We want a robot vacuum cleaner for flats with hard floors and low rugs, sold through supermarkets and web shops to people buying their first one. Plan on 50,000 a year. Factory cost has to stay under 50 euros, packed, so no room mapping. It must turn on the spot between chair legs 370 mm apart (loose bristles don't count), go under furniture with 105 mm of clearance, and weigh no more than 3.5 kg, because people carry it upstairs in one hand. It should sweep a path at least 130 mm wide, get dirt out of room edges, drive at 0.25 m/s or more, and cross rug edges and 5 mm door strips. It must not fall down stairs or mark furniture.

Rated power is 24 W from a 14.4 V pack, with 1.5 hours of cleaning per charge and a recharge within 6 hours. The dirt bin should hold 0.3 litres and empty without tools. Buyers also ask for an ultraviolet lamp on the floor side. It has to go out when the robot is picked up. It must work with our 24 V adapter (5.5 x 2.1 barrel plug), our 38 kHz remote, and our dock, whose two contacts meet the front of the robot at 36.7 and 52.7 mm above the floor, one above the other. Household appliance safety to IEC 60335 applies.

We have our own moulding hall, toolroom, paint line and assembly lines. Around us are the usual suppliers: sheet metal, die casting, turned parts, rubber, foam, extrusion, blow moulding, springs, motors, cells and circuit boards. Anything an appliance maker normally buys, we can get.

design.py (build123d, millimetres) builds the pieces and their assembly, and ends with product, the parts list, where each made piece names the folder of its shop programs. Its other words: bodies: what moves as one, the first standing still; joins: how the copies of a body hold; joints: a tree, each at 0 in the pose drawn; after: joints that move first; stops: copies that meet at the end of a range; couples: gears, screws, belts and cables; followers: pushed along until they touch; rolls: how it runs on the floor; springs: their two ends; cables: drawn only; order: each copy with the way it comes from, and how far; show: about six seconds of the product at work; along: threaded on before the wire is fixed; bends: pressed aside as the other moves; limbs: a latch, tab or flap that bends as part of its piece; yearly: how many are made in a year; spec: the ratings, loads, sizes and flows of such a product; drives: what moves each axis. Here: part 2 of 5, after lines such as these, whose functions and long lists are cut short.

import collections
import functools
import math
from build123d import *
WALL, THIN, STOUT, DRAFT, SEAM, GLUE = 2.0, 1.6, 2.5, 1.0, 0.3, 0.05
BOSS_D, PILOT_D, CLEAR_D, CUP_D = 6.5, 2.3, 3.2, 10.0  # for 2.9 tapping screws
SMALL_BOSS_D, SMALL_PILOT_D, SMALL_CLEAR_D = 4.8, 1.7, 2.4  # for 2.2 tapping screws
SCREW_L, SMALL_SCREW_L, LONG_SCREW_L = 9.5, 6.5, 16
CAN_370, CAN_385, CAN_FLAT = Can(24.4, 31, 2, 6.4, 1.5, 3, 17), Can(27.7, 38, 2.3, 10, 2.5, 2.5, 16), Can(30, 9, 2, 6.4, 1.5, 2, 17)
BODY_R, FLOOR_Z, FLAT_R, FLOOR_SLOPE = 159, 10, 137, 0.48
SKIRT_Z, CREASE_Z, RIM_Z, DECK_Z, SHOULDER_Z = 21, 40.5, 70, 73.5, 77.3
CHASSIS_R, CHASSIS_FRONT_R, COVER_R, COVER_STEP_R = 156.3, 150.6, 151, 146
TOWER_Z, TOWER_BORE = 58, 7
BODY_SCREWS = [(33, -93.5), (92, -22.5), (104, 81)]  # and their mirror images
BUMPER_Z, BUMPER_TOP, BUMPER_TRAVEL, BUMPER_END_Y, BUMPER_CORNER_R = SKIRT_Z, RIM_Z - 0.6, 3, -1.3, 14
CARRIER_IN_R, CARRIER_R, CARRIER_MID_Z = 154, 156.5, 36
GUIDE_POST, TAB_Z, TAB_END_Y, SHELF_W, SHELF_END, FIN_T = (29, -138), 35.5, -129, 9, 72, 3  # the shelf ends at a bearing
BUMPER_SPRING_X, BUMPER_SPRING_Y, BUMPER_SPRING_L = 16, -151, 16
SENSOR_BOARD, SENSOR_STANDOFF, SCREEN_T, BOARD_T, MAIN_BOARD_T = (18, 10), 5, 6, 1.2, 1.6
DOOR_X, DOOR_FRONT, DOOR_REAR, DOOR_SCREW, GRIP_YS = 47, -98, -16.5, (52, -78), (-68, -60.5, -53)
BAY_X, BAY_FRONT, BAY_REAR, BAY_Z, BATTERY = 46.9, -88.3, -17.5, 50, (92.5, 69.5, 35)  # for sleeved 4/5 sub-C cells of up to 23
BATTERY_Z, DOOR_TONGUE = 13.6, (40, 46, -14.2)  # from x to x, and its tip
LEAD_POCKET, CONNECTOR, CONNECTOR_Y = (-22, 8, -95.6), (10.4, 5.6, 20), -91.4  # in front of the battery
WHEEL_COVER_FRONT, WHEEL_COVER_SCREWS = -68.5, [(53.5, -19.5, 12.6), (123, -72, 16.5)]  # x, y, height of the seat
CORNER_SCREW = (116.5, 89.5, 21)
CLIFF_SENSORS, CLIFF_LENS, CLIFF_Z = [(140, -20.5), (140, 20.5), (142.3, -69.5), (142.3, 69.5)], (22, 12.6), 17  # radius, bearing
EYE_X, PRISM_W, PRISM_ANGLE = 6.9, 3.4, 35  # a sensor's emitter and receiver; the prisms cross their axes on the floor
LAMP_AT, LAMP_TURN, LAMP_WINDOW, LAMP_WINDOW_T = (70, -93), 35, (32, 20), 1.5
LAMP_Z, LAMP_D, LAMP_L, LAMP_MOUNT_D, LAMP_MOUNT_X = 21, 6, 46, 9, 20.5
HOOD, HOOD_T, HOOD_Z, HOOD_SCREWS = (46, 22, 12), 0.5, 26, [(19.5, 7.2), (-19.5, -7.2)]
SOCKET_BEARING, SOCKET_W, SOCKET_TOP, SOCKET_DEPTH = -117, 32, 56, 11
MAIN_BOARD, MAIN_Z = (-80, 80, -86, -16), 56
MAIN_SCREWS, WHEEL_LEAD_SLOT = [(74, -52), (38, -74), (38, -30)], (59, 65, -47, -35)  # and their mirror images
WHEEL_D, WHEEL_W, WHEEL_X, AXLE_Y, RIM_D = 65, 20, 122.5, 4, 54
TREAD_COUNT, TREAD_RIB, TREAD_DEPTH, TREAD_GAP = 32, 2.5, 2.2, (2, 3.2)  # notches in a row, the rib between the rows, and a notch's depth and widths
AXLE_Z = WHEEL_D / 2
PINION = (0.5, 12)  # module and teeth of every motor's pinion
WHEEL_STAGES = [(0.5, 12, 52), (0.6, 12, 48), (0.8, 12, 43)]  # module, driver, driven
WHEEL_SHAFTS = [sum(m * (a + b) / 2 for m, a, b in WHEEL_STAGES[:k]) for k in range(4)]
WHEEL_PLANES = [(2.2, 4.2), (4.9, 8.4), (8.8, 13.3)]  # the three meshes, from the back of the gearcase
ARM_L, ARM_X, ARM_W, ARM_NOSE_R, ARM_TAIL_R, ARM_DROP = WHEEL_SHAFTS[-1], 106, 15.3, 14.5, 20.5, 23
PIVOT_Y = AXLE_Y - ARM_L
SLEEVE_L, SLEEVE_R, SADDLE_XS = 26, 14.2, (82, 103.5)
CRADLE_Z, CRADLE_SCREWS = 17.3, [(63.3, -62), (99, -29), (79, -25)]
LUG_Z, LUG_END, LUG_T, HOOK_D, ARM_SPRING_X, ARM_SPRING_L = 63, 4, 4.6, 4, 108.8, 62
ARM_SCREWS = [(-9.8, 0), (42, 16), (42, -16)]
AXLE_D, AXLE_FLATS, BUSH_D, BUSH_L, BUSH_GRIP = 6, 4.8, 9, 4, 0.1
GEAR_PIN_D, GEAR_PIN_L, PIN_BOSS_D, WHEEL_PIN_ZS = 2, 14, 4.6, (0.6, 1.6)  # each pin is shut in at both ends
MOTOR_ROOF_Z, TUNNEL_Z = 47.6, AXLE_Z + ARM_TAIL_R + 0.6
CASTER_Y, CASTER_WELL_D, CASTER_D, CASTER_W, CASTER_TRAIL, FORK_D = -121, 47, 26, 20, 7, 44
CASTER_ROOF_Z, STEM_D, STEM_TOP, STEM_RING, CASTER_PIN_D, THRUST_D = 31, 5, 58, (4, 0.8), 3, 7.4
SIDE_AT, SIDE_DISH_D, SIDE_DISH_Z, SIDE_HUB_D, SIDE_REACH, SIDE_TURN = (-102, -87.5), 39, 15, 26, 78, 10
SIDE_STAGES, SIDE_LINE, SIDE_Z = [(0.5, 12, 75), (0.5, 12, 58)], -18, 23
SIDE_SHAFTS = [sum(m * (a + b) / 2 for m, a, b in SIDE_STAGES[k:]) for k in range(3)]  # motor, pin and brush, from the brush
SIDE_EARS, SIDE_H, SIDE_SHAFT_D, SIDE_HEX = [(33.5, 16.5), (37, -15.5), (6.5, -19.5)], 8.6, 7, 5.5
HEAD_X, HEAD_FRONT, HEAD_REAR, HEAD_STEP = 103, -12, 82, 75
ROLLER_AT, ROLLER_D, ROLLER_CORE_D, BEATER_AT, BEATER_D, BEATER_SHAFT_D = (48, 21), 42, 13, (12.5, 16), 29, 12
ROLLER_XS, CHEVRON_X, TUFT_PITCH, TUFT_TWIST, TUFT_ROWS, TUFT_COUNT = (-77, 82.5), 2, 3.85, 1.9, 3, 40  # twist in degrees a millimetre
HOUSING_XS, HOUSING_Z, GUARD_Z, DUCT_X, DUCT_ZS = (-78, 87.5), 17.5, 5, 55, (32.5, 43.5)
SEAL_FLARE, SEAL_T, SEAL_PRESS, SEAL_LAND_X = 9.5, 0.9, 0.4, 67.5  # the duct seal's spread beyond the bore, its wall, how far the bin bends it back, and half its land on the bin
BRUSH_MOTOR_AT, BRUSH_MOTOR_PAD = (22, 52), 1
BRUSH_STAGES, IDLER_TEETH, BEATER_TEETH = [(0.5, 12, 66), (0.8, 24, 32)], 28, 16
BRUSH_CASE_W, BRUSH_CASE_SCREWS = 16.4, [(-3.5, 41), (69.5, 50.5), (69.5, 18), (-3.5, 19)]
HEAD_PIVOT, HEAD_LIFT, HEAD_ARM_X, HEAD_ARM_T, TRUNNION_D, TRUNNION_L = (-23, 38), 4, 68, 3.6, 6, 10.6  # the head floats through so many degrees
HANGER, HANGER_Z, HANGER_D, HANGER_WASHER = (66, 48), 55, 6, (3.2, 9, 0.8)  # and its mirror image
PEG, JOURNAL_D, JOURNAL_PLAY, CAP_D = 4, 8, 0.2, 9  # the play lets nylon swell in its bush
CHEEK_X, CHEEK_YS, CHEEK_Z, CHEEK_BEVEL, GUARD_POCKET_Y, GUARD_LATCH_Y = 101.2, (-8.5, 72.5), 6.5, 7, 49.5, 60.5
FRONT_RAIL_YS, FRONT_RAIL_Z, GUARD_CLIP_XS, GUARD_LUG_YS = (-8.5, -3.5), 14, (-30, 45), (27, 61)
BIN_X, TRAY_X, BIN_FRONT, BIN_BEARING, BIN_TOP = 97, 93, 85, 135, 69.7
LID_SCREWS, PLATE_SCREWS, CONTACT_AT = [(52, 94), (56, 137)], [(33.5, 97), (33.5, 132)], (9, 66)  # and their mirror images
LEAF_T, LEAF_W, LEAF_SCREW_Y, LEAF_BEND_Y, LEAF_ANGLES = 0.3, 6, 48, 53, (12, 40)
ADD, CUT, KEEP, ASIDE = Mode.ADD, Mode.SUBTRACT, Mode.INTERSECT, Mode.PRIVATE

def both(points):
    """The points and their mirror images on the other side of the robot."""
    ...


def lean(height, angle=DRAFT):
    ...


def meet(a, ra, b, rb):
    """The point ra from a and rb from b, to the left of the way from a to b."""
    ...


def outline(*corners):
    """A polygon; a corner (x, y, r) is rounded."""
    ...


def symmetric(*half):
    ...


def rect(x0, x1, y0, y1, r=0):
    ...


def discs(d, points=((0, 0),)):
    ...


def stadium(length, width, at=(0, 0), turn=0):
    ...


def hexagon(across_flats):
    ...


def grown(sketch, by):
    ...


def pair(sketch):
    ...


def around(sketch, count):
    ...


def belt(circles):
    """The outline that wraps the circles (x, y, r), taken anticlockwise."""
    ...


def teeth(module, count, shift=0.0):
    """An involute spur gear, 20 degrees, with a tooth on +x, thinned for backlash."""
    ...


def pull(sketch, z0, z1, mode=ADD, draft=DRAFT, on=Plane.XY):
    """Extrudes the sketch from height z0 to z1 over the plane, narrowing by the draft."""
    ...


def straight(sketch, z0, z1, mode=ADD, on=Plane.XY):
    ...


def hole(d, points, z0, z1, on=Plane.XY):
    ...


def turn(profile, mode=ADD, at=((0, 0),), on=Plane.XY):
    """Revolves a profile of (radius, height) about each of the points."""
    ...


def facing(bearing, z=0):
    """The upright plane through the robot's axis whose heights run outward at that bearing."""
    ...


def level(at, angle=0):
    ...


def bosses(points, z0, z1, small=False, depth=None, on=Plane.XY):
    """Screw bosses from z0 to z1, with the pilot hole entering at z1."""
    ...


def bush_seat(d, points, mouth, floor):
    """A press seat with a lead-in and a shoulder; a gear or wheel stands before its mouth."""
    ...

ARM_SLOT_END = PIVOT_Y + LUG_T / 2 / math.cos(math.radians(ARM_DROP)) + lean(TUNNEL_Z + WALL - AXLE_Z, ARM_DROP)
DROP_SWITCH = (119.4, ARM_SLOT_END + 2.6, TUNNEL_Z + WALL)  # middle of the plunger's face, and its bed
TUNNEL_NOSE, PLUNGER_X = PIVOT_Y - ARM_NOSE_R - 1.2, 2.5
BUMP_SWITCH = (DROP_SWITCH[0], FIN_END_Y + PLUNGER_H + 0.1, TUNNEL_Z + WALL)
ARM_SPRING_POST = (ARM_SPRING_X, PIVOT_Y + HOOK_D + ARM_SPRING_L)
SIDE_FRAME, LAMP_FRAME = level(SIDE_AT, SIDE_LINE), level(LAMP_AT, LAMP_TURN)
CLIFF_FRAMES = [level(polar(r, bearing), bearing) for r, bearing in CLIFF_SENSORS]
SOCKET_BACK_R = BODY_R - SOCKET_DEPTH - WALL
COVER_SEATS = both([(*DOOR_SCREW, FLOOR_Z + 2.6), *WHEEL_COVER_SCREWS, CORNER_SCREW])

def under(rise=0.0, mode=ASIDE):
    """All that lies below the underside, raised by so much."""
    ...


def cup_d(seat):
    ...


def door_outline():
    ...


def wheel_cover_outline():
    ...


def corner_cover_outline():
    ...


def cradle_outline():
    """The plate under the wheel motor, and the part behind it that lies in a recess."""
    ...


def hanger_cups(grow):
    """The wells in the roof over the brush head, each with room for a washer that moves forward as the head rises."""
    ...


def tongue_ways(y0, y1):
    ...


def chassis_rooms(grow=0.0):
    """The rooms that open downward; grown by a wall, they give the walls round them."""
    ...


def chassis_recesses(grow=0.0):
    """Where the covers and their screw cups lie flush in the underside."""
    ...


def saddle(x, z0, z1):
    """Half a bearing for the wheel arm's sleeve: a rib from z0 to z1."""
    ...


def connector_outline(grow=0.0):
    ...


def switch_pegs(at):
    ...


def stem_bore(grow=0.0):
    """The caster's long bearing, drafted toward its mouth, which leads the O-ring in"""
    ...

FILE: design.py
def make_chassis():
    floor_top, roof = FLOOR_Z + STOUT, RIM_Z + WALL
    with BuildPart() as chassis:
        # Floor, rim, and the walls of every room
        under(STOUT, ADD)
        add([*chassis_rooms(STOUT), *chassis_recesses(WALL)])
        add(turn([(CHASSIS_FRONT_R - 2, 16), (CHASSIS_FRONT_R + 2, 16), (CHASSIS_FRONT_R + 2, SIDE_Z - 1), (CHASSIS_FRONT_R - 1.8, SIDE_Z - 1)], ASIDE) & straight(rect(-BODY_R, BODY_R, -BODY_R, -40), 0, 30, ASIDE))
        add(turn([(CHASSIS_R - 2, 19), (CHASSIS_R + 2, 19), (CHASSIS_R + 2, 26), (CHASSIS_R - 1.8, 26)], ASIDE) & pull(rect(-BODY_R - 5, BODY_R + 5, 3, BODY_R + 5), 0, 30, ASIDE))
        straight((discs(2 * BODY_R) - discs(2 * CHASSIS_R - 7)) & rect(-BODY_R, BODY_R, -40, 2.5), BUMPER_Z - 0.2, BUMPER_Z + 2, CUT)  # the bumper's ends ride in over this ledge
        pull(pair(rect(133, 146, -40.5, -35) + rect(123, 126.6, -53, -42)), FLOOR_Z, CLIFF_Z + WALL)  # webs beside the cliff sensors
        pull(rect(-5, 5, -CHASSIS_FRONT_R, CASTER_Y), FLOOR_Z, SIDE_Z - 1)  # web before the caster's well
        # Towers for the body screws and bosses over the covers' screws
        pull(discs(TOWER_BORE + 2 * THIN + 2 * lean(TOWER_Z - FLOOR_Z), both(BODY_SCREWS)), FLOOR_Z, TOWER_Z + WALL)
        x, y = BODY_SCREWS[2]
        pull(pair(outline((x - 6, y - 6), (x + 6, y - 6, 3), (x + 6, y + 6, 5.9), (x - 6, y + 6))), FLOOR_Z, TOWER_Z + WALL)
        for seat in COVER_SEATS:
            pull(discs(BOSS_D + 0.3, [seat]), seat[2] + WALL, seat[2] + SCREW_L + 2.2)
        pull(discs(BOSS_D + 0.3, both(CRADLE_SCREWS[1:])), CRADLE_Z, CRADLE_Z + SCREW_L)
        x, y = BODY_SCREWS[1]
        pull(pair(rect(x - 8, x - 3, y - 4.2, y + 3.8)), FLOOR_Z, CRADLE_Z + WALL)
        # Posts of the bumper and its springs, and pegs of its switches
        pull(discs(BOSS_D + 1, both([GUIDE_POST])), FLOOR_Z, TAB_Z - 0.1, draft=0.6)
        straight(discs(BOSS_D - 1.5, both([GUIDE_POST])), TAB_Z - 0.1, TAB_Z + WALL + 0.2)
        seat_y = BUMPER_SPRING_Y + BUMPER_SPRING_L
        pull(pair(rect(BUMPER_SPRING_X - 5, BUMPER_SPRING_X + 5, seat_y - 3.2, seat_y + 2.1) - rect(BUMPER_SPRING_X - 2.85, BUMPER_SPRING_X + 2.85, seat_y - 5, seat_y - 0.25)), FLOOR_Z, CARRIER_MID_Z + 3, draft=0.6)
        switch_pegs(BUMP_SWITCH)
        # Side drive, lamp and socket holder
        pull(discs(SMALL_BOSS_D + 0.5, SIDE_EARS), FLOOR_Z, SIDE_Z, on=SIDE_FRAME)
        cradles = pull(pair(rect(LAMP_MOUNT_X - 1.2, LAMP_MOUNT_X + 1.2, -7, 7)), FLOOR_Z, LAMP_Z + 2.5, ASIDE, on=LAMP_FRAME)
        notch = discs(LAMP_MOUNT_D - 0.4, [(0, LAMP_Z)]) + rect(0.2 - LAMP_MOUNT_D / 2, LAMP_MOUNT_D / 2 - 0.2, LAMP_Z, LAMP_Z + 5)
        pull(discs(SMALL_BOSS_D + 0.6, HOOD_SCREWS), FLOOR_Z, HOOD_Z, on=LAMP_FRAME)
        add(cradles - LAMP_FRAME.location * straight(notch, -30, 30, ASIDE, Plane.YZ))
        at_socket, wing = level((0, 0), SOCKET_BEARING), SOCKET_W / 2
        pull(pair(rect(wing + 0.6, wing + 6.2, -SOCKET_BACK_R - 4.2, -SOCKET_BACK_R + 2.2)), FLOOR_Z, 33, on=at_socket)
        pull(pair(rect(wing - 1, wing + 4.4, -SOCKET_BACK_R - 2.3, -SOCKET_BACK_R + 0.3)), 33, SKIRT_Z + 0.4, CUT, 0.6, at_socket)
        straight(rect(-wing - 0.5, wing + 0.5, -BODY_R, -SOCKET_BACK_R - 4.5), SKIRT_Z + 0.35, 30, CUT, at_socket)
        # Bosses of the main board, the caster's bearing, spring posts, fences that keep the springs' hooks on the arms, and switch pegs
        pull(discs(SMALL_BOSS_D + 0.7, both(MAIN_SCREWS)), MOTOR_ROOF_Z, MAIN_Z)
        pull(discs(STEM_D + 4.6, [(0, CASTER_Y)]), CASTER_ROOF_Z, STEM_TOP)
        pull(discs(HOOK_D + 0.25, both([ARM_SPRING_POST])), TUNNEL_Z, roof)
        pull(pair(rect(ARM_X - 2.6, ARM_X - 0.4, PIVOT_Y - 5, PIVOT_Y + 13.5)), TUNNEL_Z, LUG_Z + 3.3, draft=0.6)
        pull(pair(rect(ARM_SPRING_X - 0.7, ARM_SPRING_X + 0.7, ARM_SPRING_POST[1], ARM_SPRING_POST[1] + 8)), TUNNEL_Z, LUG_Z - 2)
        switch_pegs(DROP_SWITCH)
        # Outline, underside and rooms
        rear = discs(2 * CHASSIS_R + 0.2) & rect(-BODY_R, BODY_R, 2.5, BODY_R)
        pull(discs(2 * CHASSIS_FRONT_R + 0.2) + (discs(2 * CHASSIS_R - 2) & rect(-BODY_R, BODY_R, -39, 10)) + rear, FLOOR_Z, roof, KEEP, 0.7)
        under(0, CUT)
        add([*chassis_rooms(), *chassis_recesses()], mode=CUT)
        straight(rect(-BODY_R, BODY_R, BIN_FRONT, BODY_R), RIM_Z, roof, CUT)
        # Saddles and upper stops of the wheel arms, posts for their cradles, wells that the brush head hangs from, and bosses for the bin contacts
        left = [saddle(x, top + 0.5, AXLE_Z) for x, top in zip(SADDLE_XS, (MOTOR_ROOF_Z, TUNNEL_Z))] + [straight(rect(113, 121, AXLE_Y - 3, AXLE_Y + 3), AXLE_Z + ARM_TAIL_R, TUNNEL_Z + 0.5, ASIDE)]
        x, y = CRADLE_SCREWS[0]
        left.append(pull(rect(x - 7, x + 3.6, y - 7, y + 3.6, 3), MOTOR_ROOF_Z + 0.5, CRADLE_Z, ASIDE, 0.6))
        add([*left, *[one.mirror(Plane.YZ) for one in left]])
        pull(discs(5.4, both([(x - 1, y - 1)])), MOTOR_ROOF_Z + WALL, CRADLE_Z + SCREW_L, CUT)
        pull(discs(4.2, both([(x - 3.5, y - 3.5)])), MOTOR_ROOF_Z + WALL, CRADLE_Z + WALL, CUT, 0.6)
        leaf_screws = both([(CONTACT_AT[0], LEAF_SCREW_Y)])
        pull(discs(SMALL_BOSS_D, leaf_screws), RIM_Z, roof - SMALL_SCREW_L)
        pull(hanger_cups(WALL), roof, HANGER_Z - WALL)
        pull(hanger_cups(0), roof, HANGER_Z, CUT)
        straight(pair(stadium(HANGER_D + 2.2, HANGER_D + 0.8, (HANGER[0], HANGER[1] - 0.7), 90)), HANGER_Z - WALL, HANGER_Z, CUT)
        # The wall behind the battery is cored from above, and ends in two ledges for the door's tongues
        straight(rect(-BAY_X + 3, BAY_X - 3, BAY_REAR + THIN, HEAD_FRONT - 1), FLOOR_Z + WALL, BATTERY_Z + 1)
        pull(rect(-BAY_X, BAY_X, BAY_REAR + THIN + 0.2, HEAD_FRONT - THIN + 0.1), BATTERY_Z + 1, roof, CUT, -DRAFT)
        pull(tongue_ways(DOOR_REAR + SEAM, DOOR_TONGUE[2] + 0.6), FLOOR_Z + WALL + 0.1, BAY_Z + WALL, CUT, -0.5)
        straight(tongue_ways(BAY_REAR - 7, DOOR_REAR + SEAM), FLOOR_Z, BATTERY_Z + 0.8, CUT)
        # Screw holes
        pull(discs(TOWER_BORE - 0.4 + 2 * lean(TOWER_Z - FLOOR_Z, 0.6), both(BODY_SCREWS)), FLOOR_Z, TOWER_Z, CUT, 0.6)
        holes = [straight(discs(CLEAR_D, both(BODY_SCREWS)), TOWER_Z, TOWER_Z + WALL, ASIDE),
                 *[straight(discs(PILOT_D, [seat]), seat[2] + WALL, seat[2] + SCREW_L + 0.7, ASIDE) for seat in COVER_SEATS],
                 straight(discs(PILOT_D, both(CRADLE_SCREWS)), CRADLE_Z, CRADLE_Z + SCREW_L - 1.6, ASIDE), straight(discs(SMALL_PILOT_D, HOOD_SCREWS), HOOD_Z - 6.8, HOOD_Z, ASIDE, LAMP_FRAME),
                 straight(discs(SMALL_PILOT_D, both(MAIN_SCREWS)), BAY_Z, MAIN_Z, ASIDE), straight(discs(PILOT_D, both([GUIDE_POST])), TAB_Z - 8, TAB_Z + 3, ASIDE),
                 pull(discs(4.2, both([GUIDE_POST])), FLOOR_Z, TAB_Z - 9.5, ASIDE), straight(discs(SMALL_PILOT_D, leaf_screws), roof - SMALL_SCREW_L, roof, ASIDE),
                 straight(discs(SMALL_PILOT_D, SIDE_EARS), SIDE_Z - 6.4, SIDE_Z, ASIDE, SIDE_FRAME), stem_bore()]
        # Openings for the side brush, the lamp, the cliff sensors, the arms' lugs and the bin contacts
        holes += [straight(discs(SIDE_SHAFT_D + 4.2, [SIDE_AT]), SIDE_DISH_Z, SIDE_DISH_Z + 3, ASIDE),
                  straight(rect(2 - LAMP_WINDOW[0] / 2, LAMP_WINDOW[0] / 2 - 2, 2 - LAMP_WINDOW[1] / 2, LAMP_WINDOW[1] / 2 - 2, 1), FLOOR_Z, floor_top + WALL, ASIDE, LAMP_FRAME),
                  *[straight(rect(-SENSOR_BOARD[0] / 2 - 0.4, SENSOR_BOARD[0] / 2 + 0.4, -SENSOR_BOARD[1] / 2 - 0.4, SENSOR_BOARD[1] / 2 + 0.4, 2), CLIFF_Z, CLIFF_Z + 3, ASIDE, on) for on in CLIFF_FRAMES],
                  straight(pair(rect(ARM_X - 0.4, ARM_X + ARM_W - 1.1, PIVOT_Y - LUG_T, ARM_SLOT_END)), TUNNEL_Z, TUNNEL_Z + WALL, ASIDE),
                  straight(rect(-14, 14, LEAF_BEND_Y - 0.5, CONTACT_AT[1] + 6, 1), RIM_Z, roof, ASIDE)]
        # Cable ways of the wheel motors and the brush motor, and the hole of the battery's connector
        holes += [straight(pair(rect(*WHEEL_LEAD_SLOT, 1.5)), MOTOR_ROOF_Z, MOTOR_ROOF_Z + WALL, ASIDE),
                  pull(rect(-50, -38, HEAD_FRONT - 4, HEAD_FRONT + 5), roof, RIM_Z - 9, ASIDE, 3),
                  straight(connector_outline(0.1).moved(Pos(0, CONNECTOR_Y)), BAY_Z, BAY_Z + WALL, ASIDE)]
        add(holes, mode=CUT)
    return chassis.part


def underside_cover(sketch, seats):
    """A cover that lies flush in the underside, with a cup for each screw."""
    straight(sketch, FLOOR_Z, SKIRT_Z + 5)
    under(WALL, KEEP)
    for seat in seats:
        pull(discs(cup_d(seat) + 0.2, [seat]), FLOOR_Z, seat[2] + WALL)
        pull(discs(cup_d(seat) - 3.3, [seat]), FLOOR_Z, seat[2], CUT)
        hole(CLEAR_D, [seat], seat[2], seat[2] + WALL)
    under(0, CUT)


def make_battery_door():
    with BuildPart() as door:
        underside_cover(door_outline(), [seat for seat in COVER_SEATS if seat[1] == DOOR_SCREW[1]])
        for y in GRIP_YS:
            straight(stadium(30, 1.6, (0, y)), FLOOR_Z, FLOOR_Z + 0.7, CUT)
        # The battery stands on ribs close by the screws and by the two tongues that carry the rear edge
        (x0, x1, tip), top = DOOR_TONGUE, FLOOR_Z + WALL
        straight(pair(rect(x0, x0 + THIN, BAY_FRONT + 5, DOOR_REAR) + rect(x0, x1, DOOR_REAR - 3, DOOR_REAR)), top, BATTERY_Z)
        straight(pair(rect(x0, x1, DOOR_REAR, tip)), top + 0.2, BATTERY_Z)
    return door.part


@functools.cache
def make_left_wheel_cover():
    with BuildPart() as cover:
        underside_cover(wheel_cover_outline(), WHEEL_COVER_SCREWS)
    return cover.part


def mirrored(part, plane=Plane.YZ):
    with BuildPart() as other:
        add(part.mirror(plane))
    return other.part


def make_right_wheel_cover():
    return mirrored(make_left_wheel_cover())


@functools.cache
def make_left_cradle():
    """The lower halves of the wheel arm's two bearings, and two posts under the brush head's trunnion"""
    plate, rear = cradle_outline()
    low, (y, z), half = CRADLE_Z - STOUT, HEAD_PIVOT, TRUNNION_D / 2
    with BuildPart() as cradle:
        straight(plate + rear, low, CRADLE_Z)
        ribs = Sketch() + [*[rect(x, x + THIN, TUNNEL_NOSE, -33) for x in (69, SADDLE_XS[0], SADDLE_XS[1])], *[rect(50, ARM_X, at, at + THIN) for at in (PIVOT_Y - 5, PIVOT_Y + 11)]]
        straight(ribs & plate, FLOOR_Z + WALL + 0.2, low)
        add([saddle(x, CRADLE_Z, AXLE_Z - 7) for x in SADDLE_XS])
        posts = pair(rect(HEAD_ARM_T / 2 + 0.5, TRUNNION_L / 2, y - half, y + half)).moved(Pos(HEAD_ARM_X, 0))
        pull(posts, CRADLE_Z, z - half - 0.1, draft=0.6)
        hole(CLEAR_D, CRADLE_SCREWS, low, CRADLE_Z)
    return cradle.part


def make_right_cradle():
    return mirrored(make_left_cradle())


@functools.cache
def make_left_corner_cover():
    ledge = TRAY_X + 0.5
    with BuildPart() as cover:
        underside_cover(corner_cover_outline() + outline((ledge, BIN_FRONT - 0.4), (BIN_X + 2, BIN_FRONT - 0.4), (BIN_X + 2, BIN_X), (BIN_X + 1.2, BIN_X - 0.5), (ledge, ledge - 1.7)), [CORNER_SCREW])
        pull(outline((ledge, BIN_FRONT - 0.4), (ledge + 3, BIN_FRONT - 0.4), (ledge + 3, ledge + 1.3), (ledge, ledge - 1.7)), FLOOR_Z + 1, SKIRT_Z - 0.2)  # rail of the bin
    return cover.part


def make_right_corner_cover():
    return mirrored(make_left_corner_cover())


def make_cliff_lens():
    with BuildPart() as lens:
        straight(rect(-CLIFF_LENS[0] / 2, CLIFF_LENS[0] / 2, -CLIFF_LENS[1] / 2, CLIFF_LENS[1] / 2, 3), -THIN, 0)
        bosses([(0, 0)], 0, SENSOR_STANDOFF, small=True, depth=5.8)
        x0, x1 = EYE_X - PRISM_W / 2, EYE_X + PRISM_W / 2
        straight(pair(outline((x0, 0), (x1, 0), (x0, lean(PRISM_W, PRISM_ANGLE)))), -3, 3, on=Plane.XZ)
    return lens.part


def make_lamp_window():
    with BuildPart() as window:
        straight(rect(-LAMP_WINDOW[0] / 2, LAMP_WINDOW[0] / 2, -LAMP_WINDOW[1] / 2, LAMP_WINDOW[1] / 2, 1), 0, LAMP_WINDOW_T)
    return window.part


def make_lamp_hood():
    """A bright channel over the tube: it throws the light down, keeps it off the wiring, and holds the lamp's mounts in"""
    length, width, height = HOOD
    channel = lambda w, top, r: symmetric((w / 2, -height), (w / 2, top, r))
    with BuildPart() as hood:
        straight(channel(width, HOOD_T, 1 + HOOD_T) - channel(width - 2 * HOOD_T, 0, 1), -length / 2, length / 2, on=Plane.YZ)
        hole(SMALL_CLEAR_D, HOOD_SCREWS, 0, HOOD_T)
    return hood.part


SOCKET_JACK_Z, SOCKET_SWITCH_Z = 46.5, 31.7


def make_socket_holder():
    """Built straight ahead."""
    front, x, z0 = facing(0), SOCKET_W / 2, SKIRT_Z + 0.45
    with BuildPart() as holder:
        pull(rect(-x, x, z0, SOCKET_TOP, 0.8), SOCKET_BACK_R, BODY_R + 1, on=front, draft=0.6)
        straight(discs(2 * BODY_R + 0.4), 0, RIM_Z, KEEP)
        pull(rect(THIN - x, x - THIN, z0 + THIN, SOCKET_TOP - THIN, 0.8), BODY_R + 1, SOCKET_BACK_R + WALL, CUT, 0.6, front)
        straight(pair(rect(x - 1, x + 4, z0, SOCKET_TOP - 10)), SOCKET_BACK_R, SOCKET_BACK_R + WALL, on=front)  # wings
        straight(rect(-9.55, 9.55, SOCKET_SWITCH_Z - 6.4, SOCKET_SWITCH_Z + 6.4) + discs(8.2, [(0, SOCKET_JACK_Z)]), SOCKET_BACK_R, SOCKET_BACK_R + WALL, CUT, front)
    return holder.part


# Caster: built about its swivel

CASTER_CHEEK = CASTER_W / 2 + 0.7 + WALL  # where the pin's head bears


def make_caster_fork():
    r, half, roof = FORK_D / 2, CASTER_W / 2 + 0.5, CASTER_D + 1
    with BuildPart() as fork:
        turn([(0, 7), (r - 8, 7, 8), (r - 0.2, 13, 3), (r, 22), (r - 1.7, 22), (r - 2, 14, 1.5), (r - 8.6, 8.8, 6), (0, 8.8)])
        hood = pull(rect(-half - WALL, half + WALL, CASTER_TRAIL - CASTER_D / 2 - 3, r + 5, 3), 7, roof + 1.8, ASIDE)
        add(hood & turn([(0, 7.5), (r - 8, 7.5), (r - 1, 13.5), (r - 0.8, 22), (r - 1.2, roof + WALL), (0, roof + WALL)], ASIDE))
        pull(discs(STEM_D + 4.4), roof + 1, CASTER_ROOF_Z + 3.6)
        pull(discs(THRUST_D), CASTER_ROOF_Z + 3, CASTER_ROOF_Z + 4.2)  # the chassis rests on this narrow collar
        pull(rect(-half, half, CASTER_TRAIL - CASTER_D / 2 - 1, r + 8, 1.5), 6, roof, CUT, 0.6)
        hole(STEM_D - 0.1, [(0, 0)], roof, STEM_TOP)
        axle = [(CASTER_TRAIL, CASTER_D / 2)]
        hole(CASTER_PIN_D - 0.06, axle, -r, r, Plane.YZ)
        for side in (1, -1):
            hole(CASTER_PIN_D + 1.6, axle, side * CASTER_CHEEK, side * r, Plane.YZ)
    return fork.part


def make_caster_roller():
    r, w = CASTER_D / 2, CASTER_W / 2
    with BuildSketch() as section:
        with BuildLine():
            ThreePointArc((r - 3.2, -w + 0.5), (r, 0), (r - 3.2, w - 0.5))
            Polyline((r - 3.2, w - 0.5), (r - 4.4, w - 0.5), (r - 4.5, 1), (3.3, 1), (3.1, w), (1.75, w), (1.6, 2.5), (1.6, -2.5), (1.75, -w), (3.1, -w), (3.3, -1), (r - 4.5, -1), (r - 4.4, -w + 0.5), (r - 3.2, -w + 0.5))
        make_face()
    with BuildPart() as roller:
        turn(section.sketch)
    return roller.part


def make_caster_pin():
    """Knurled under its head, where z = 0"""
    r, length = CASTER_PIN_D / 2, 2 * CASTER_CHEEK
    with BuildPart() as pin:
        turn([(0, -length), (r - 0.3, -length), (r, 0.5 - length), (r, 0), (r + 0.7, 0), (r + 0.7, 0.8, 0.3), (0, 0.8)])
    return pin.part


STEM_GROOVE = (STEM_RING[0], STEM_TOP - 0.15 - CASTER_D - 1, 1.15)  # diameter, height over the head, and width, for an O-ring


def make_caster_stem():
    """z = 0 under the head. Its O-ring opens above the bearing, so the caster stays in until it is pulled"""
    r, (d, groove, w) = STEM_D / 2, STEM_GROOVE
    with BuildPart() as stem:
        turn([(0, -1), (r + 1.2, -1, 0.3), (r + 1.2, 0), (r, 0), (r, groove), (d / 2, groove), (d / 2, groove + w), (r, groove + w), (r, groove + 2.7), (r - 0.5, groove + 3.2), (0, groove + 3.2)])
    return stem.part


# Gears. Pinions of 12 teeth are shifted out, and their wheels in, by the same amount

SHIFT = 0.3


def stage(stages, k):
    """The outlines of a stage's driver and driven gear."""
    module, driver, driven = stages[k]
    shift = SHIFT if driver < 17 else 0
    return teeth(module, driver, shift), teeth(module, driven, -shift)


def relieve(r0, r1, z0, z1):
    """A drafted ring pocket in a gear's face, from z0 down to z1, which keeps its walls even."""
    turn([(r0, z0), (r1, z0), (r1 - 0.2, z1), (r0 + 0.2, z1)], CUT)


PINION_GAP, PINION_L = 0.4, 4  # the gap is to the motor's boss
PINION_BORES = {2: 1.95, 2.3: 2.28}  # by shaft: drilled for a knurled one, reamed for a plain one
PIN_SEAT_D, GATE_ROOM = GEAR_PIN_D - 0.03, 0.4  # a gated hub stands back for its scar


def pinion_for(can):
    r = PINION_BORES[can.shaft] / 2
    with BuildPart() as pinion:
        straight(teeth(*PINION, SHIFT), 0, PINION_L)
        turn([(0, 0), (r + 0.3, 0), (r, 0.3), (r, PINION_L), (0, PINION_L)], CUT)
    return pinion.part


def make_pinion():
    return pinion_for(CAN_370)


def make_brush_pinion():
    return pinion_for(CAN_385)


def gear_hub(z0, z1):
    pull(discs(5), z0, z1)


# Wheel module: built about the arm's pivot, x toward the axle and z outboard from the back of the gearcase

CASE_TOP, HUB_Z = ARM_W - THIN, WHEEL_X - ARM_X
AXLE_ZS = (4.2, 21.7, 30.5)  # inner end, start of the flats, outer end
WHEEL_PINS = [(x, 0, z) for x, z in zip(WHEEL_SHAFTS[1:3], WHEEL_PIN_ZS)]
PIN_BOSS_ZS = (CASE_TOP - 1.5, 4)  # ends of the lid's boss at the first pin and of the case's at the second


def arm_outline():
    return belt([(0, 0, ARM_NOSE_R), (ARM_L, 0, ARM_TAIL_R)])


def motor_holes(can, at=(0, 0), line=0.0):
    """A motor's two face screws, across the line from its pinion to its gear."""
    return [(at[0] - side * can.holes / 2 * math.sin(math.radians(line)), at[1] + side * can.holes / 2 * math.cos(math.radians(line))) for side in (1, -1)]


def motor_face(can, at, z0, z1, line=0.0, on=Plane.XY):
    """The pilot hole and the screw holes of a motor."""
    hole(can.boss_d + 0.1, [at], z0, z1, on)
    hole(can.thread + 0.2, motor_holes(can, at, line), z0, z1, on)


@functools.cache
def make_left_gearcase():
    axle = [(ARM_L, 0)]
    with BuildPart() as case:
        pull(arm_outline(), CASE_TOP, 0)
        lug = LUG_Z - AXLE_Z
        spring_room = ARM_SPRING_X - ARM_X + 3.6
        # The lug takes the spring's hook and works the drop switch; it stands on the case's full depth, on a cored haunch
        pull(stadium(lug + LUG_END - 13, LUG_T, (0, (lug + LUG_END + 13) / 2), 90), CASE_TOP, spring_room, draft=0.5)
        pull(rect(-LUG_T / 2, LUG_T / 2, 13, lug - 4.5), CASE_TOP, 0, draft=0.5)
        pull(outline((-11.5, 8), (-LUG_T / 2, 20.3), (LUG_T / 2, 20.3), (15, 15.5)), CASE_TOP, 0)
        pull(stadium(9, 2.6, (1.6, 16.1), 5), CASE_TOP, THIN, CUT, 0.5)
        pull(discs(HOOK_D, [(0, lug)]), spring_room, 0, draft=0.5)
        pull(grown(arm_outline(), -THIN), CASE_TOP, THIN, CUT)
        # The sleeve round the motor is the arm's journal
        turn([(CAN_370.d / 2 + 0.1, 0), (SLEEVE_R, 0), (SLEEVE_R - lean(SLEEVE_L, 0.5), -SLEEVE_L), (CAN_370.d / 2 + 0.1 + lean(SLEEVE_L, 0.5), -SLEEVE_L)])
        pull(rect(1 - ARM_NOSE_R, ARM_SCREWS[0][0], -1.2, 1.2), THIN, CASE_TOP - WALL)
        bosses(ARM_SCREWS[:1], THIN, CASE_TOP - WALL, small=True, depth=5.6)
        bosses(ARM_SCREWS[1:], THIN, CASE_TOP, small=True, depth=5.6)
        pull(discs(2.4, ARM_SCREWS[:1]), 0, CASE_TOP - WALL - 7, CUT)
        pull(discs(2.4, ARM_SCREWS[1:]), 0, CASE_TOP - 7, CUT)
        seat = WHEEL_PLANES[1][1] - 0.1
        pull(discs(BUSH_D + 3.4, axle), THIN, seat)
        bush_seat(BUSH_D, axle, seat, seat - BUSH_L)
        pull(discs(AXLE_D + 1.2, axle), seat, THIN, CUT)
        pull(discs(PIN_BOSS_D, WHEEL_PINS[1:]), THIN, PIN_BOSS_ZS[1])
        for pin in WHEEL_PINS:
            hole(PIN_SEAT_D, [pin], pin[2], CASE_TOP)
        motor_face(CAN_370, (0, 0), 0, THIN)
    return case.part


def make_right_gearcase():
    return mirrored(make_left_gearcase(), Plane.XZ)


def make_gearcase_lid():
    axle, nose, top = [(ARM_L, 0)], ARM_SCREWS[:1], AXLE_ZS[1] - 0.7
    with BuildPart() as lid:
        straight(arm_outline(), CASE_TOP, ARM_W)
        straight(discs(7.6, nose) & grown(arm_outline(), -THIN - 0.2), CASE_TOP - WALL, CASE_TOP)
        hole(4.4, nose, ARM_W - WALL, ARM_W)
        straight(discs(6), ARM_W, ARM_W + 0.5)  # thrust pad
        pull(discs(BUSH_D + 3.6, axle), ARM_W, top)
        bush_seat(BUSH_D, axle, top, top - BUSH_L)
        pull(discs(AXLE_D + 1, axle), top, CASE_TOP, CUT)
        pull(discs(PIN_BOSS_D, WHEEL_PINS[:1]), CASE_TOP, PIN_BOSS_ZS[0])
        for pin, pad in zip(WHEEL_PINS, (0.3, 1.2)):
            straight(discs(PIN_BOSS_D, [pin]), ARM_W, ARM_W + pad)
            hole(GEAR_PIN_D + 0.05, [pin], 0, pin[2] + GEAR_PIN_L + 0.1)
        hole(SMALL_CLEAR_D, ARM_SCREWS, CASE_TOP - WALL, ARM_W)
    return lid.part


def make_first_gear():
    (a0, a1), (_, b1), _ = WHEEL_PLANES
    with BuildPart() as gear:
        straight(stage(WHEEL_STAGES, 0)[1], a0, a1)
        straight(stage(WHEEL_STAGES, 1)[0], a1, b1 + 0.2)
        gear_hub(a0, THIN + GATE_ROOM)
        gear_hub(b1 + 0.2, PIN_BOSS_ZS[0] - 0.2)
        hole(GEAR_PIN_D + 0.12, [(0, 0)], 0, ARM_W)
    return gear.part


def make_second_gear():
    _, (b0, b1), _ = WHEEL_PLANES
    with BuildPart() as gear:
        straight(stage(WHEEL_STAGES, 1)[1], b0, b1)
        straight(stage(WHEEL_STAGES, 2)[0], b1, CASE_TOP - 0.2)
        relieve(2.8, 11.5, b0, b0 + 1.4)
        gear_hub(b0, PIN_BOSS_ZS[1] + GATE_ROOM)
        hole(GEAR_PIN_D + 0.12, [(0, 0)], 0, ARM_W)
    return gear.part


def make_final_gear():
    c0, c1 = WHEEL_PLANES[2]
    with BuildPart() as gear:
        straight(stage(WHEEL_STAGES, 2)[1], c0, c1)
        straight(discs(AXLE_D + 4), c0 - 0.3, c1)
        relieve(AXLE_D / 2 + 2.4, 14, c0, c0 + 1.2)
        relieve(AXLE_D / 2 + 2.4, 14, c1, c1 - 1.2)
        hole(AXLE_D - 0.1, [(0, 0)], 0, ARM_W)
    return gear.part


AXLE_R, AXLE_TAP = AXLE_D / 2 - 0.02, 8


def make_axle():
    z0, flat, z1 = AXLE_ZS
    with BuildPart() as axle:
        turn([(0, z0), (AXLE_R - 0.4, z0), (AXLE_R, z0 + 0.4), (AXLE_R, z1 - 0.4), (AXLE_R - 0.4, z1), (1.5, z1), (1.5, z1 - AXLE_TAP), (1.25, z1 - AXLE_TAP), (1.25, z1 - AXLE_TAP - 1.5), (0, z1 - AXLE_TAP - 2.25)])
        straight(pair(rect(AXLE_FLATS / 2, AXLE_D, -AXLE_D, AXLE_D)), flat, z1, CUT)
    return axle.part


def make_wheel_hub():
    z0, z1, r, floor = HUB_Z, HUB_Z + WHEEL_W, RIM_D / 2, AXLE_ZS[2] + 1.8
    with BuildPart() as hub:
        turn([(0, AXLE_ZS[1]), (5, AXLE_ZS[1]), (5.2, floor - 0.5), (8, z1 - 3), (r - 2.2, z1 - 3), (r - 1.8, z0), (r, z0), (r - lean(WHEEL_W), z1, 0.5), (r - 2.5, z1), (r - 3.5, z1 - 1),
              (5.5, z1 - 1), (3.6, floor), (0, floor)])
        pull(around(rect(4.5, r - 1.5, -0.7, 0.7), 6), z1 - 2.5, z1 - 11)  # spokes
        pull(around(rect(r - 1, r + 1.2, -1.2, 1.2), 6), z0, z1 - 4)  # keys of the tyre
        bore = discs(AXLE_D + 0.04) & rect(-AXLE_FLATS / 2 - 0.04, AXLE_FLATS / 2 + 0.04, -AXLE_D, AXLE_D)
        straight(bore, AXLE_ZS[2] - 3, AXLE_ZS[2], CUT)
        pull(bore, AXLE_ZS[2] - 3, AXLE_ZS[1], CUT, -DRAFT)
        hole(CLEAR_D, [(0, 0)], z0, z1)
    return hub.part


def make_tyre():
    """Two rows of blocks, on either side of a centre rib."""
    z0, z1, r, bore = HUB_Z, HUB_Z + WHEEL_W, WHEEL_D / 2, RIM_D / 2 - 0.6  # it is stretched over the rim
    row, (root, mouth) = (WHEEL_W - TREAD_RIB) / 2, TREAD_GAP
    notches = around(outline((r - TREAD_DEPTH, -root / 2), (r + 0.1, -mouth / 2), (r + 0.1, mouth / 2), (r - TREAD_DEPTH, root / 2)), TREAD_COUNT)
    with BuildPart() as tyre:
        turn([(bore, z0), (r - 1, z0), (r, z0 + 1.5), (r, z1 - 1.5), (r - 1, z1), (bore - lean(WHEEL_W), z1)])
        straight(notches, z0, z0 + row, CUT)
        straight(notches, z1 - row, z1, CUT)
        straight(around(rect(bore - 1, RIM_D / 2 + 1.25, -1.2, 1.2), 6), z0, z1 - 3.9, CUT)
    return tyre.part


# Side brush drive: built about the brush's axis, x toward the motor, z as in the robot

SIDE_TOP, SIDE_HUB_TOP = SIDE_Z + SIDE_H, SIDE_DISH_Z - 1.3
SIDE_PLANES = [(SIDE_TOP - 3, SIDE_TOP - 0.7), (SIDE_Z + 2, SIDE_Z + 5)]
SIDE_PIN_Z = SIDE_TOP + THIN - GEAR_PIN_L - 0.1
SIDE_HUB_Z, SIDE_SEAT_Z, SIDE_HEX_Z = 5.5, 7.4, 9.1  # the hub's underside, which clears a 5 mm strip, its screw's seat, and the hexagon's end
TUFT_ROOT, TUFT_ROOT_Z, TUFT_DROOP, TUFT_D, TUFT_TIP = 6, 9.8, 12, 3, (9.5, 2.6)


def side_outline(grow=0.0):
    tips = [SIDE_STAGES[k][0] * (SIDE_STAGES[k][2] / 2 + 1) + 0.6 for k in (0, 1)]
    return discs(2 * (12.2 + grow), [(SIDE_SHAFTS[0], 0)]) + discs(2 * (tips[0] + grow), [(SIDE_SHAFTS[1], 0)]) + discs(2 * (tips[1] + grow))

def make_side_gearcase():
    with BuildPart() as case:
        pull(side_outline(THIN) + discs(5.6, SIDE_EARS), SIDE_TOP, SIDE_Z)
        pull(side_outline(), SIDE_TOP, SIDE_Z + THIN, CUT)
        pull(discs(SIDE_SHAFT_D + 4.2), SIDE_Z, SIDE_HUB_TOP + 0.3)
        pull(discs(5.4, [(SIDE_SHAFTS[1], 0)]), SIDE_Z, SIDE_PIN_Z - 1.2)
        pull(discs(SIDE_SHAFT_D + 0.3), SIDE_PLANES[1][0], SIDE_HUB_TOP, CUT)
        hole(PIN_SEAT_D, [(SIDE_SHAFTS[1], 0)], SIDE_PIN_Z, SIDE_TOP)
        pull(discs(SMALL_CLEAR_D, SIDE_EARS), SIDE_TOP, SIDE_Z, CUT, -DRAFT)
    return case.part


def make_side_lid():
    with BuildPart() as lid:
        straight(side_outline(THIN) + discs(5.6, SIDE_EARS), SIDE_TOP, SIDE_TOP + THIN)
        motor_face(CAN_370, (SIDE_SHAFTS[0], 0), SIDE_TOP, SIDE_TOP + THIN)
        straight(discs(PIN_BOSS_D, [(SIDE_SHAFTS[1], 0)]), SIDE_TOP + THIN, SIDE_TOP + THIN + 1.2)
        hole(GEAR_PIN_D + 0.05, [(SIDE_SHAFTS[1], 0)], SIDE_TOP, SIDE_TOP + THIN)
        hole(SMALL_CLEAR_D, SIDE_EARS, SIDE_TOP, SIDE_TOP + THIN)
    return lid.part


def make_side_gear():
    with BuildPart() as gear:
        straight(stage(SIDE_STAGES, 0)[1], *SIDE_PLANES[0])
        straight(stage(SIDE_STAGES, 1)[0], SIDE_Z + THIN + 0.2, SIDE_PLANES[0][0])
        gear_hub(SIDE_PLANES[0][1], SIDE_TOP - GATE_ROOM)
        hole(GEAR_PIN_D + 0.12, [(0, 0)], SIDE_Z, SIDE_TOP)
    return gear.part


def make_side_spindle():
    """The last gear, with the journal and hexagon that carry the brush"""
    z0, z1 = SIDE_PLANES[1]
    with BuildPart() as spindle:
        straight(stage(SIDE_STAGES, 1)[1], z0, z1)
        straight(discs(SIDE_SHAFT_D + 3), SIDE_Z + THIN + 0.05, z0)
        pull(discs(SIDE_SHAFT_D + 0.1), z0, SIDE_HUB_TOP)
        pull(hexagon(SIDE_HEX), SIDE_HUB_TOP, SIDE_HEX_Z, draft=0.5)
        pull(discs(3.6), z1, SIDE_HUB_TOP + 1.5, CUT)
        hole(SMALL_PILOT_D, [(0, 0)], SIDE_HEX_Z, z1)
    return spindle.part


def tuft_frame(k):
    """Where a side bristle tuft is rooted; z runs along it."""
    way = Vector(math.cos(math.radians(TUFT_DROOP)), 0, -math.sin(math.radians(TUFT_DROOP)))
    return Rot(0, 0, 90 * k) * Plane((TUFT_ROOT, 0, TUFT_ROOT_Z), x_dir=(0, 1, 0), z_dir=way).location


def make_side_brush_hub(drilled=True):
    r = SIDE_HUB_D / 2
    with BuildPart() as hub:
        turn([(0, SIDE_HUB_Z), (r - 3, SIDE_HUB_Z, 8), (r, SIDE_HUB_TOP - 1.4), (r, SIDE_HUB_TOP), (0, SIDE_HUB_TOP)])
        quarters = around(rect(2.4, r, 2.4, r), 4) - discs(SIDE_HEX + 4.4)
        add(pull(quarters & discs(2 * r), SIDE_HUB_TOP, 5, ASIDE) & turn([(0, SIDE_HUB_Z + 2), (r - 4.6, SIDE_HUB_Z + 2, 7), (r - 2, SIDE_HUB_TOP), (0, SIDE_HUB_TOP)], ASIDE), mode=CUT)
        pull(around(rect(TUFT_ROOT, r - 2.4, -1.3, 1.3), 4), SIDE_HUB_TOP, TUFT_ROOT_Z + 2.8, CUT)
        pull(hexagon(SIDE_HEX + 0.08), SIDE_HUB_TOP, SIDE_HEX_Z, CUT, 0.5)
        hole(5, [(0, 0)], SIDE_HUB_Z, SIDE_SEAT_Z)
        hole(SMALL_CLEAR_D, [(0, 0)], SIDE_SEAT_Z, SIDE_HEX_Z)
        for k in range(4 * drilled):
            turn([(0, -TUFT_D * 0.3), (TUFT_D / 2, 0), (TUFT_D / 2, r), (0, r)], CUT, on=Plane(tuft_frame(k)))
    return hub.part


def make_side_tuft():
    """It leaves the hub sloping down, and the floor bends it up like a cantilever."""
    length, root_d, held, droop = SIDE_REACH - TUFT_ROOT, TUFT_D - 0.06, 8, math.radians(TUFT_DROOP)
    lift = (length * math.sin(droop) + TUFT_TIP[1] / 2 + GLUE - TUFT_ROOT_Z) / math.cos(droop)
    with BuildPart() as tuft:
        for share in (0, 1 / 3, 2 / 3, 1):
            with BuildSketch(Plane((0, lift * (3 - share) * share**2 / 2, held + share * (length - held)))):
                Ellipse(*[(root_d + share * (size - root_d)) / 2 for size in TUFT_TIP])
        loft()
        straight(discs(root_d), GLUE, held)
        for x in (-2, 0, 2):
            straight(outline((x * 0.65, length - 30), (x + 0.25, length + 1), (x - 0.25, length + 1)), -lift - 3, 3, CUT, Plane.XZ)
    return tuft.part


# Brush head. Its gears are built with z along the robot's x, from the gearcase's back

CASE_X = HOUSING_XS[0] - WALL
BRUSH_GEAR_AT = meet(BRUSH_MOTOR_AT, BRUSH_STAGES[0][0] * sum(BRUSH_STAGES[0][1:]) / 2, ROLLER_AT, BRUSH_STAGES[1][0] * sum(BRUSH_STAGES[1][1:]) / 2)
# The brush gear drives the roller, and the beater through an idler: they turn against each other and lift the dirt between them
IDLER_AT = meet(BEATER_AT, BRUSH_STAGES[1][0] * (IDLER_TEETH + BEATER_TEETH) / 2, BRUSH_GEAR_AT, BRUSH_STAGES[1][0] * (IDLER_TEETH + BRUSH_STAGES[1][1]) / 2)
BRUSH_PLANES, ROLLER_BUSH_D, SPIGOT_D = [(-4.5, -2.2), (-12, -6)], 11, 4
CAP_XS = (ROLLER_XS[1] + 0.3, ROLLER_XS[1] + 10)
GUARD_TOP, GUARD_WALL, CHEEK_INNER_X = HOUSING_Z - 0.05, 1.8, HOUSING_XS[1] + 0.2
CATCH_Z, CATCH_Y, HOOK_LEAN = 28, -7.6, 0.3  # of the guard's front clips
GUARD_LATCH_XS, GUARD_LATCH_ZS = (CHEEK_INNER_X + GUARD_WALL + 1, CHEEK_X - GUARD_WALL - 1), (HOUSING_Z + 3, 31)  # its catch and its bow
GUARD_LUG_L, GUARD_LUG_Z, GUARD_LUG_W = 2.2, 7.4, 8
REAR = Plane.XZ  # heights over it are -y


def way(a, b):
    return math.degrees(math.atan2(b[1] - a[1], b[0] - a[0]))


def brush_case_outline():
    return outline((-7, 13, 3), (1, GUARD_Z, 3), (65, GUARD_Z, 3), (73, 13, 3), (73, 55, 4), (33, 64.5, 10), (10, 64.5, 10), (-7, 46, 6))


def at_lugs(x0, x1, grow=0.0):
    return Sketch() + [rect(x0, x1, y - GUARD_LUG_W / 2 - grow, y + GUARD_LUG_W / 2 + grow) for y in GUARD_LUG_YS]


def make_brush_gearcase():
    floor, top = CASE_X - THIN, CASE_X - BRUSH_CASE_W
    with BuildPart() as case:
        pull(brush_case_outline(), top, CASE_X, on=Plane.YZ)
        pull(grown(brush_case_outline(), -THIN), top, floor, CUT, on=Plane.YZ)
        bosses(BRUSH_CASE_SCREWS, floor, top, small=True, depth=5.5, on=Plane.YZ)
        hole(SMALL_PILOT_D, BRUSH_CASE_SCREWS[:2], CASE_X, CASE_X - 5.1, Plane.YZ)
        pull(discs(2.4, BRUSH_CASE_SCREWS[2:]), CASE_X, CASE_X - 7, CUT, on=Plane.YZ)
        straight(discs(ROLLER_BUSH_D + 3, [ROLLER_AT, BEATER_AT]), CASE_X, floor + BUSH_L, on=Plane.YZ)
        hole(ROLLER_BUSH_D - BUSH_GRIP, [ROLLER_AT, BEATER_AT], floor, floor + BUSH_L, Plane.YZ)
        hole(PIN_SEAT_D, [BRUSH_GEAR_AT, IDLER_AT], floor, CASE_X, Plane.YZ)
        straight(discs(CAN_385.holes + 6, [BRUSH_MOTOR_AT]), CASE_X, CASE_X + BRUSH_MOTOR_PAD, on=Plane.YZ)
        motor_face(CAN_385, BRUSH_MOTOR_AT, floor, CASE_X + BRUSH_MOTOR_PAD, way(BRUSH_MOTOR_AT, BRUSH_GEAR_AT), Plane.YZ)
        # Two lugs carry this end of the guard
        low, tip = GUARD_Z + lean(BRUSH_CASE_W), CASE_X + GUARD_LUG_L
        lugs = straight(outline((CASE_X, low), (tip, low + 0.1), (tip, GUARD_LUG_Z - 0.3), (CASE_X, GUARD_LUG_Z)), -HEAD_REAR, 0, ASIDE, REAR)
        add(lugs & straight(at_lugs(CASE_X, tip), GUARD_Z, GUARD_LUG_Z + 1, ASIDE))
    return case.part


def make_brush_gearcase_lid():
    inner = CASE_X - BRUSH_CASE_W
    with BuildPart() as lid:
        straight(brush_case_outline(), inner - THIN, inner, on=Plane.YZ)
        pull(discs(SPIGOT_D, [ROLLER_AT, BEATER_AT]), inner, inner + 5, on=Plane.YZ, draft=0.5)
        straight(discs(PIN_BOSS_D, [BRUSH_GEAR_AT, IDLER_AT]), inner - THIN - 1.3, inner - THIN, on=Plane.YZ)  # shut the pins in
        slot = stadium(GEAR_PIN_D + 0.45, GEAR_PIN_D + 0.05, IDLER_AT, way(BRUSH_GEAR_AT, IDLER_AT))  # takes up the scatter of the pins' distance
        straight(discs(GEAR_PIN_D + 0.05, [BRUSH_GEAR_AT]) + slot, inner - THIN - 0.1, inner, CUT, Plane.YZ)
        hole(SMALL_CLEAR_D, BRUSH_CASE_SCREWS, inner - THIN, inner, Plane.YZ)
        straight(Sketch() + [rect(y - 2.5, y + 2.5, GUARD_Z + 2, GUARD_Z + 5) for y in (28, 62)], inner - THIN - 0.8, inner - THIN, on=Plane.YZ)  # prising tabs
    return lid.part


def make_brush_gear():
    (a0, a1), (b0, _) = BRUSH_PLANES
    with BuildPart() as gear:
        straight(stage(BRUSH_STAGES, 0)[1], a0, a1)
        straight(stage(BRUSH_STAGES, 1)[0], b0 - 0.3, a0)
        relieve(2.6, 6.8, b0 - 0.3, a0)
        gear_hub(a1, -THIN - GATE_ROOM)
        gear_hub(b0 - 0.3, 0.2 - BRUSH_CASE_W)
        hole(GEAR_PIN_D + 0.12, [(0, 0)], -BRUSH_CASE_W, 0)
    return gear.part


def make_idler_gear():
    b0, b1 = BRUSH_PLANES[1]
    with BuildPart() as gear:
        straight(teeth(BRUSH_STAGES[1][0], IDLER_TEETH), b0, b1)
        relieve(2.6, 8.4, b0, b0 + 2)
        relieve(2.6, 8.4, b1, b1 - 2)
        gear_hub(b1, -THIN - GATE_ROOM)
        gear_hub(b0, 0.2 - BRUSH_CASE_W)
        hole(GEAR_PIN_D + 0.12, [(0, 0)], -BRUSH_CASE_W, 0)
    return gear.part


def diamond(side):
    return rect(-side / 2, side / 2, -side / 2, side / 2).rotate(Axis.Z, 45)


def drive_gear(count):
    """A gear with the journal and square peg that turn a roller"""
    (b0, b1), neck = BRUSH_PLANES[1], ROLLER_XS[0] - CASE_X - 0.3
    with BuildPart() as gear:
        straight(teeth(BRUSH_STAGES[1][0], count), b0, b1)
        if count > 24:
            relieve(5.2, 9.8, b0, b0 + 4)
        pull(discs(JOURNAL_D + 1.8), b1, -THIN - 0.2, draft=0.6)
        straight(discs(JOURNAL_D - JOURNAL_PLAY), -THIN - 0.2, neck)
        pull(diamond(PEG), neck, neck + 4.2, draft=0.6)
        pull(discs(JOURNAL_D), b0, 0.2 - BRUSH_CASE_W, draft=0.6)
        pull(discs(SPIGOT_D + 0.2), -BRUSH_CASE_W, neck - 1.5, CUT, 0.5)
        hole(2, [(0, 0)], 0, neck + 4.2)
    return gear.part


def make_roller_gear():
    return drive_gear(BRUSH_STAGES[1][2])


def make_beater_gear():
    return drive_gear(BEATER_TEETH)


def tunnel(grow=0.0):
    """The brush housing's section: an arch over each roller."""
    front, roof = BEATER_AT[0] - BEATER_D / 2 - 2 - grow, BEATER_AT[1] + BEATER_D / 2 + 2 + grow
    (y, z), r, low = ROLLER_AT, ROLLER_D / 2 + 2 + grow, HOUSING_Z - (0 if grow else 1)
    return outline((front, low), (front + 0.5, roof, 14 + grow), (y, roof), (y + r, z), (y + r + 0.3, low)) + (discs(2 * r, [ROLLER_AT]) & rect(0, y + r + 1, z, RIM_Z))


STRIPPER_Y = 68.5  # the edge of the nozzle's floor, which the bristles pass
HEAD_ARM_FOOT_Y, HEAD_EYE_R = -8.5, 4.5


def duct(grow=0.0):
    """The nozzle's bore, seen from behind."""
    return rect(-DUCT_X - grow, DUCT_X + grow, DUCT_ZS[0] - grow, DUCT_ZS[1] + grow, 1 + grow)


def head_arms(side_view, grow=0.0):
    plan = pair(rect(HEAD_ARM_X - HEAD_ARM_T / 2 - grow, HEAD_ARM_X + HEAD_ARM_T / 2 + grow, -40, 30))
    return straight(side_view, -HEAD_X, HEAD_X, ASIDE, Plane.YZ) & pull(plan, HOUSING_Z, RIM_Z, ASIDE, 0.6)


def cap_pockets(grow=0.0):
    x, half = HOUSING_XS[1], CAP_D / 2 + grow
    return [pull(rect(x - 3, x + 8, y - half - 0.3, y + half + 0.3), HOUSING_Z, z + half + 0.05, ASIDE, 0.6) for y, z in (ROLLER_AT, BEATER_AT)]


def flange_openings(grow=0.0):
    """For the seats of the two bushes, and the flange's screws."""
    r = ROLLER_BUSH_D / 2 + 1.6 + grow
    seats = [discs(2 * r, [(y, z)]) + rect(y - r, y + r, HOUSING_Z - 1, z) for y, z in (ROLLER_AT, BEATER_AT)]
    return discs(SMALL_CLEAR_D + 2 * grow, BRUSH_CASE_SCREWS[:2]) + seats


def latch_bar(grow=0.0):
    return rect(HOUSING_XS[1] + 1, GUARD_LATCH_XS[1] + grow, GUARD_LATCH_Y - 3.6 - grow, GUARD_LATCH_Y - 0.15 + grow)


def make_brush_housing():
    (x0, x1), (pivot_y, pivot_z) = HOUSING_XS, HEAD_PIVOT
    roof = ROLLER_AT[1] + ROLLER_D / 2 + 2
    with BuildPart() as housing:
        straight(tunnel(STOUT), CASE_X, x1 + 4, on=Plane.YZ)
        pull(rect(CASE_X - 5, x1 + WALL, -20, HEAD_REAR), HOUSING_Z, RIM_Z, KEEP)
        # Nozzle to the bin, flange for the gearcase, pockets for the bearing caps and catches of the guard
        pull(rect(-DUCT_X - STOUT, DUCT_X + STOUT, ROLLER_AT[0], HEAD_REAR + 1), DUCT_ZS[0] - STOUT, DUCT_ZS[1] + STOUT, draft=0.6)
        straight(rect(-HEAD_X, HEAD_X, HEAD_REAR, BIN_FRONT), HOUSING_Z, RIM_Z, CUT)
        flange = outline((-7, HOUSING_Z), (-6.5, 45, 3), (7, 45), (8, 37, 3), (36, 37, 3), (37, 45), (64, 54.5, 3), (72.8, 54.5, 3), (73.5, HOUSING_Z))
        add(straight(flange, CASE_X, x0 + 1, ASIDE, Plane.YZ) & pull(rect(CASE_X - 5, x0 + 0.2, -20, 90), HOUSING_Z, RIM_Z, ASIDE, 0.6))
        for y, z in (ROLLER_AT, BEATER_AT):
            pull(rect(x1, x1 + 4.2, y - CAP_D / 2 - 2.4, y + CAP_D / 2 + 2.4), HOUSING_Z, z + CAP_D / 2 + WALL)
        pull(Sketch() + [rect(x - 1.2, x + 1.2, CATCH_Y, 0) for x in GUARD_CLIP_XS], HOUSING_Z, CATCH_Z, draft=0.6)
        straight(latch_bar(), HOUSING_Z, GUARD_LATCH_ZS[0])
        # A tab hangs into the guard's cheek and keeps the guard on its lugs
        tab, ys = CHEEK_INNER_X + GUARD_WALL + 0.3, (BEATER_AT[0] + 12, ROLLER_AT[0] - 12)
        straight(rect(x1 + 1, tab + THIN, *ys), HOUSING_Z, HOUSING_Z + WALL)
        pull(rect(tab, tab + THIN, *ys), HOUSING_Z, HOUSING_Z - 3)
        # The head swings on two arms with trunnions, and hangs by two posts whose collars stop it at the top
        add(head_arms(belt([(pivot_y, pivot_z, HEAD_EYE_R), (HEAD_ARM_FOOT_Y + 1, HOUSING_Z, 1), (8, 32, 1)])))
        for side in (1, -1):
            straight(discs(TRUNNION_D, [HEAD_PIVOT]), side * HEAD_ARM_X - TRUNNION_L / 2, side * HEAD_ARM_X + TRUNNION_L / 2, on=Plane.YZ)
        rise = (HANGER[1] + 4.4 - pivot_y) * math.sin(math.radians(HEAD_LIFT))
        straight(discs(HANGER_D + 3, both([HANGER])), roof, HANGER_Z - WALL - rise)
        pull(discs(HANGER_D + 0.1, both([HANGER])), roof, HANGER_Z, draft=0.5)
        hole(PILOT_D, both([HANGER]), HANGER_Z - SCREW_L + 0.2, HANGER_Z)
        pull(discs(4.4, [(0, HANGER[1])]), roof, HANGER_Z)  # stub of the sprue
        # The rollers' room, and the way over the bristles into the nozzle
        add(straight(tunnel(), CASE_X, x1 + 4, ASIDE, Plane.YZ) & pull(rect(x0, x1, -20, 100), HOUSING_Z - 1, RIM_Z, ASIDE), mode=CUT)
        pull(rect(-DUCT_X, DUCT_X, ROLLER_AT[0], STRIPPER_Y), DUCT_ZS[0] - STOUT, DUCT_ZS[1], CUT, 0.6)
        pull(duct(), -HEAD_REAR, 1 - STRIPPER_Y, CUT, 0.6, REAR)
        add(cap_pockets(), mode=CUT)
        straight(flange_openings(), CASE_X, x0 + 1, CUT, Plane.YZ)
    return housing.part


def make_duct_seal():
    """A wide, soft lip on the nozzle's end. It slides on the bin's front and stays round the inlet as the head rises"""
    foot, root, reach, rim = HEAD_REAR + GLUE, HEAD_REAR + 0.6, BIN_FRONT + SEAL_PRESS, duct(SEAL_FLARE + 0.3)
    with BuildPart() as seal:
        straight(duct(STOUT), -foot, -root, on=REAR)
        loft([REAR.offset(-root) * duct(STOUT), REAR.offset(SEAL_T - reach) * rim])
        straight(rim, SEAL_T - reach, -reach, on=REAR)
        loft([REAR.offset(-foot - 1) * duct(0.4), REAR.offset(-reach) * duct(SEAL_FLARE)], mode=CUT)
        straight(duct(), -foot, -foot - 1, CUT, REAR)
    return seal.part


def clip_face():
    """The inner face of the guard's front clips, from its root to the barb's tip. The ramp lets go when the guard is pulled."""
    y = CATCH_Y - 0.05
    return [(y - HOOK_LEAN, FRONT_RAIL_Z), (y, CATCH_Z - 0.1), (y + 0.75, CATCH_Z + 0.65)]


def latch_underside():
    """The guard's finger latch from below: the barb, the tab, and the inside of its bow."""
    y, (catch, top) = GUARD_LATCH_Y, GUARD_LATCH_ZS
    return [(y - 0.75, catch + 0.1), (y, catch + 0.1), (y + 0.3, CHEEK_Z), (y + 1.8, CHEEK_Z), (y + 2.1, top - 1.8), (y + 5.3, top - 1.8), (y + 5.6, CHEEK_Z)]


def guard_side(low, inset=0.0):
    """An end of the guard from the side, bevelled like the gearcase; the hollow in it is inset."""
    (y0, y1), knee, slant = CHEEK_YS, low + CHEEK_BEVEL, inset * math.tan(math.radians(22.5))
    corners = [(y0 + inset, GUARD_TOP + inset), (y0 + inset + 0.1, knee + slant), (y0 + CHEEK_BEVEL + slant, low + inset, 3 - inset)]
    return outline(*corners, *[(y0 + y1 - y, *rest) for y, *rest in reversed(corners)])
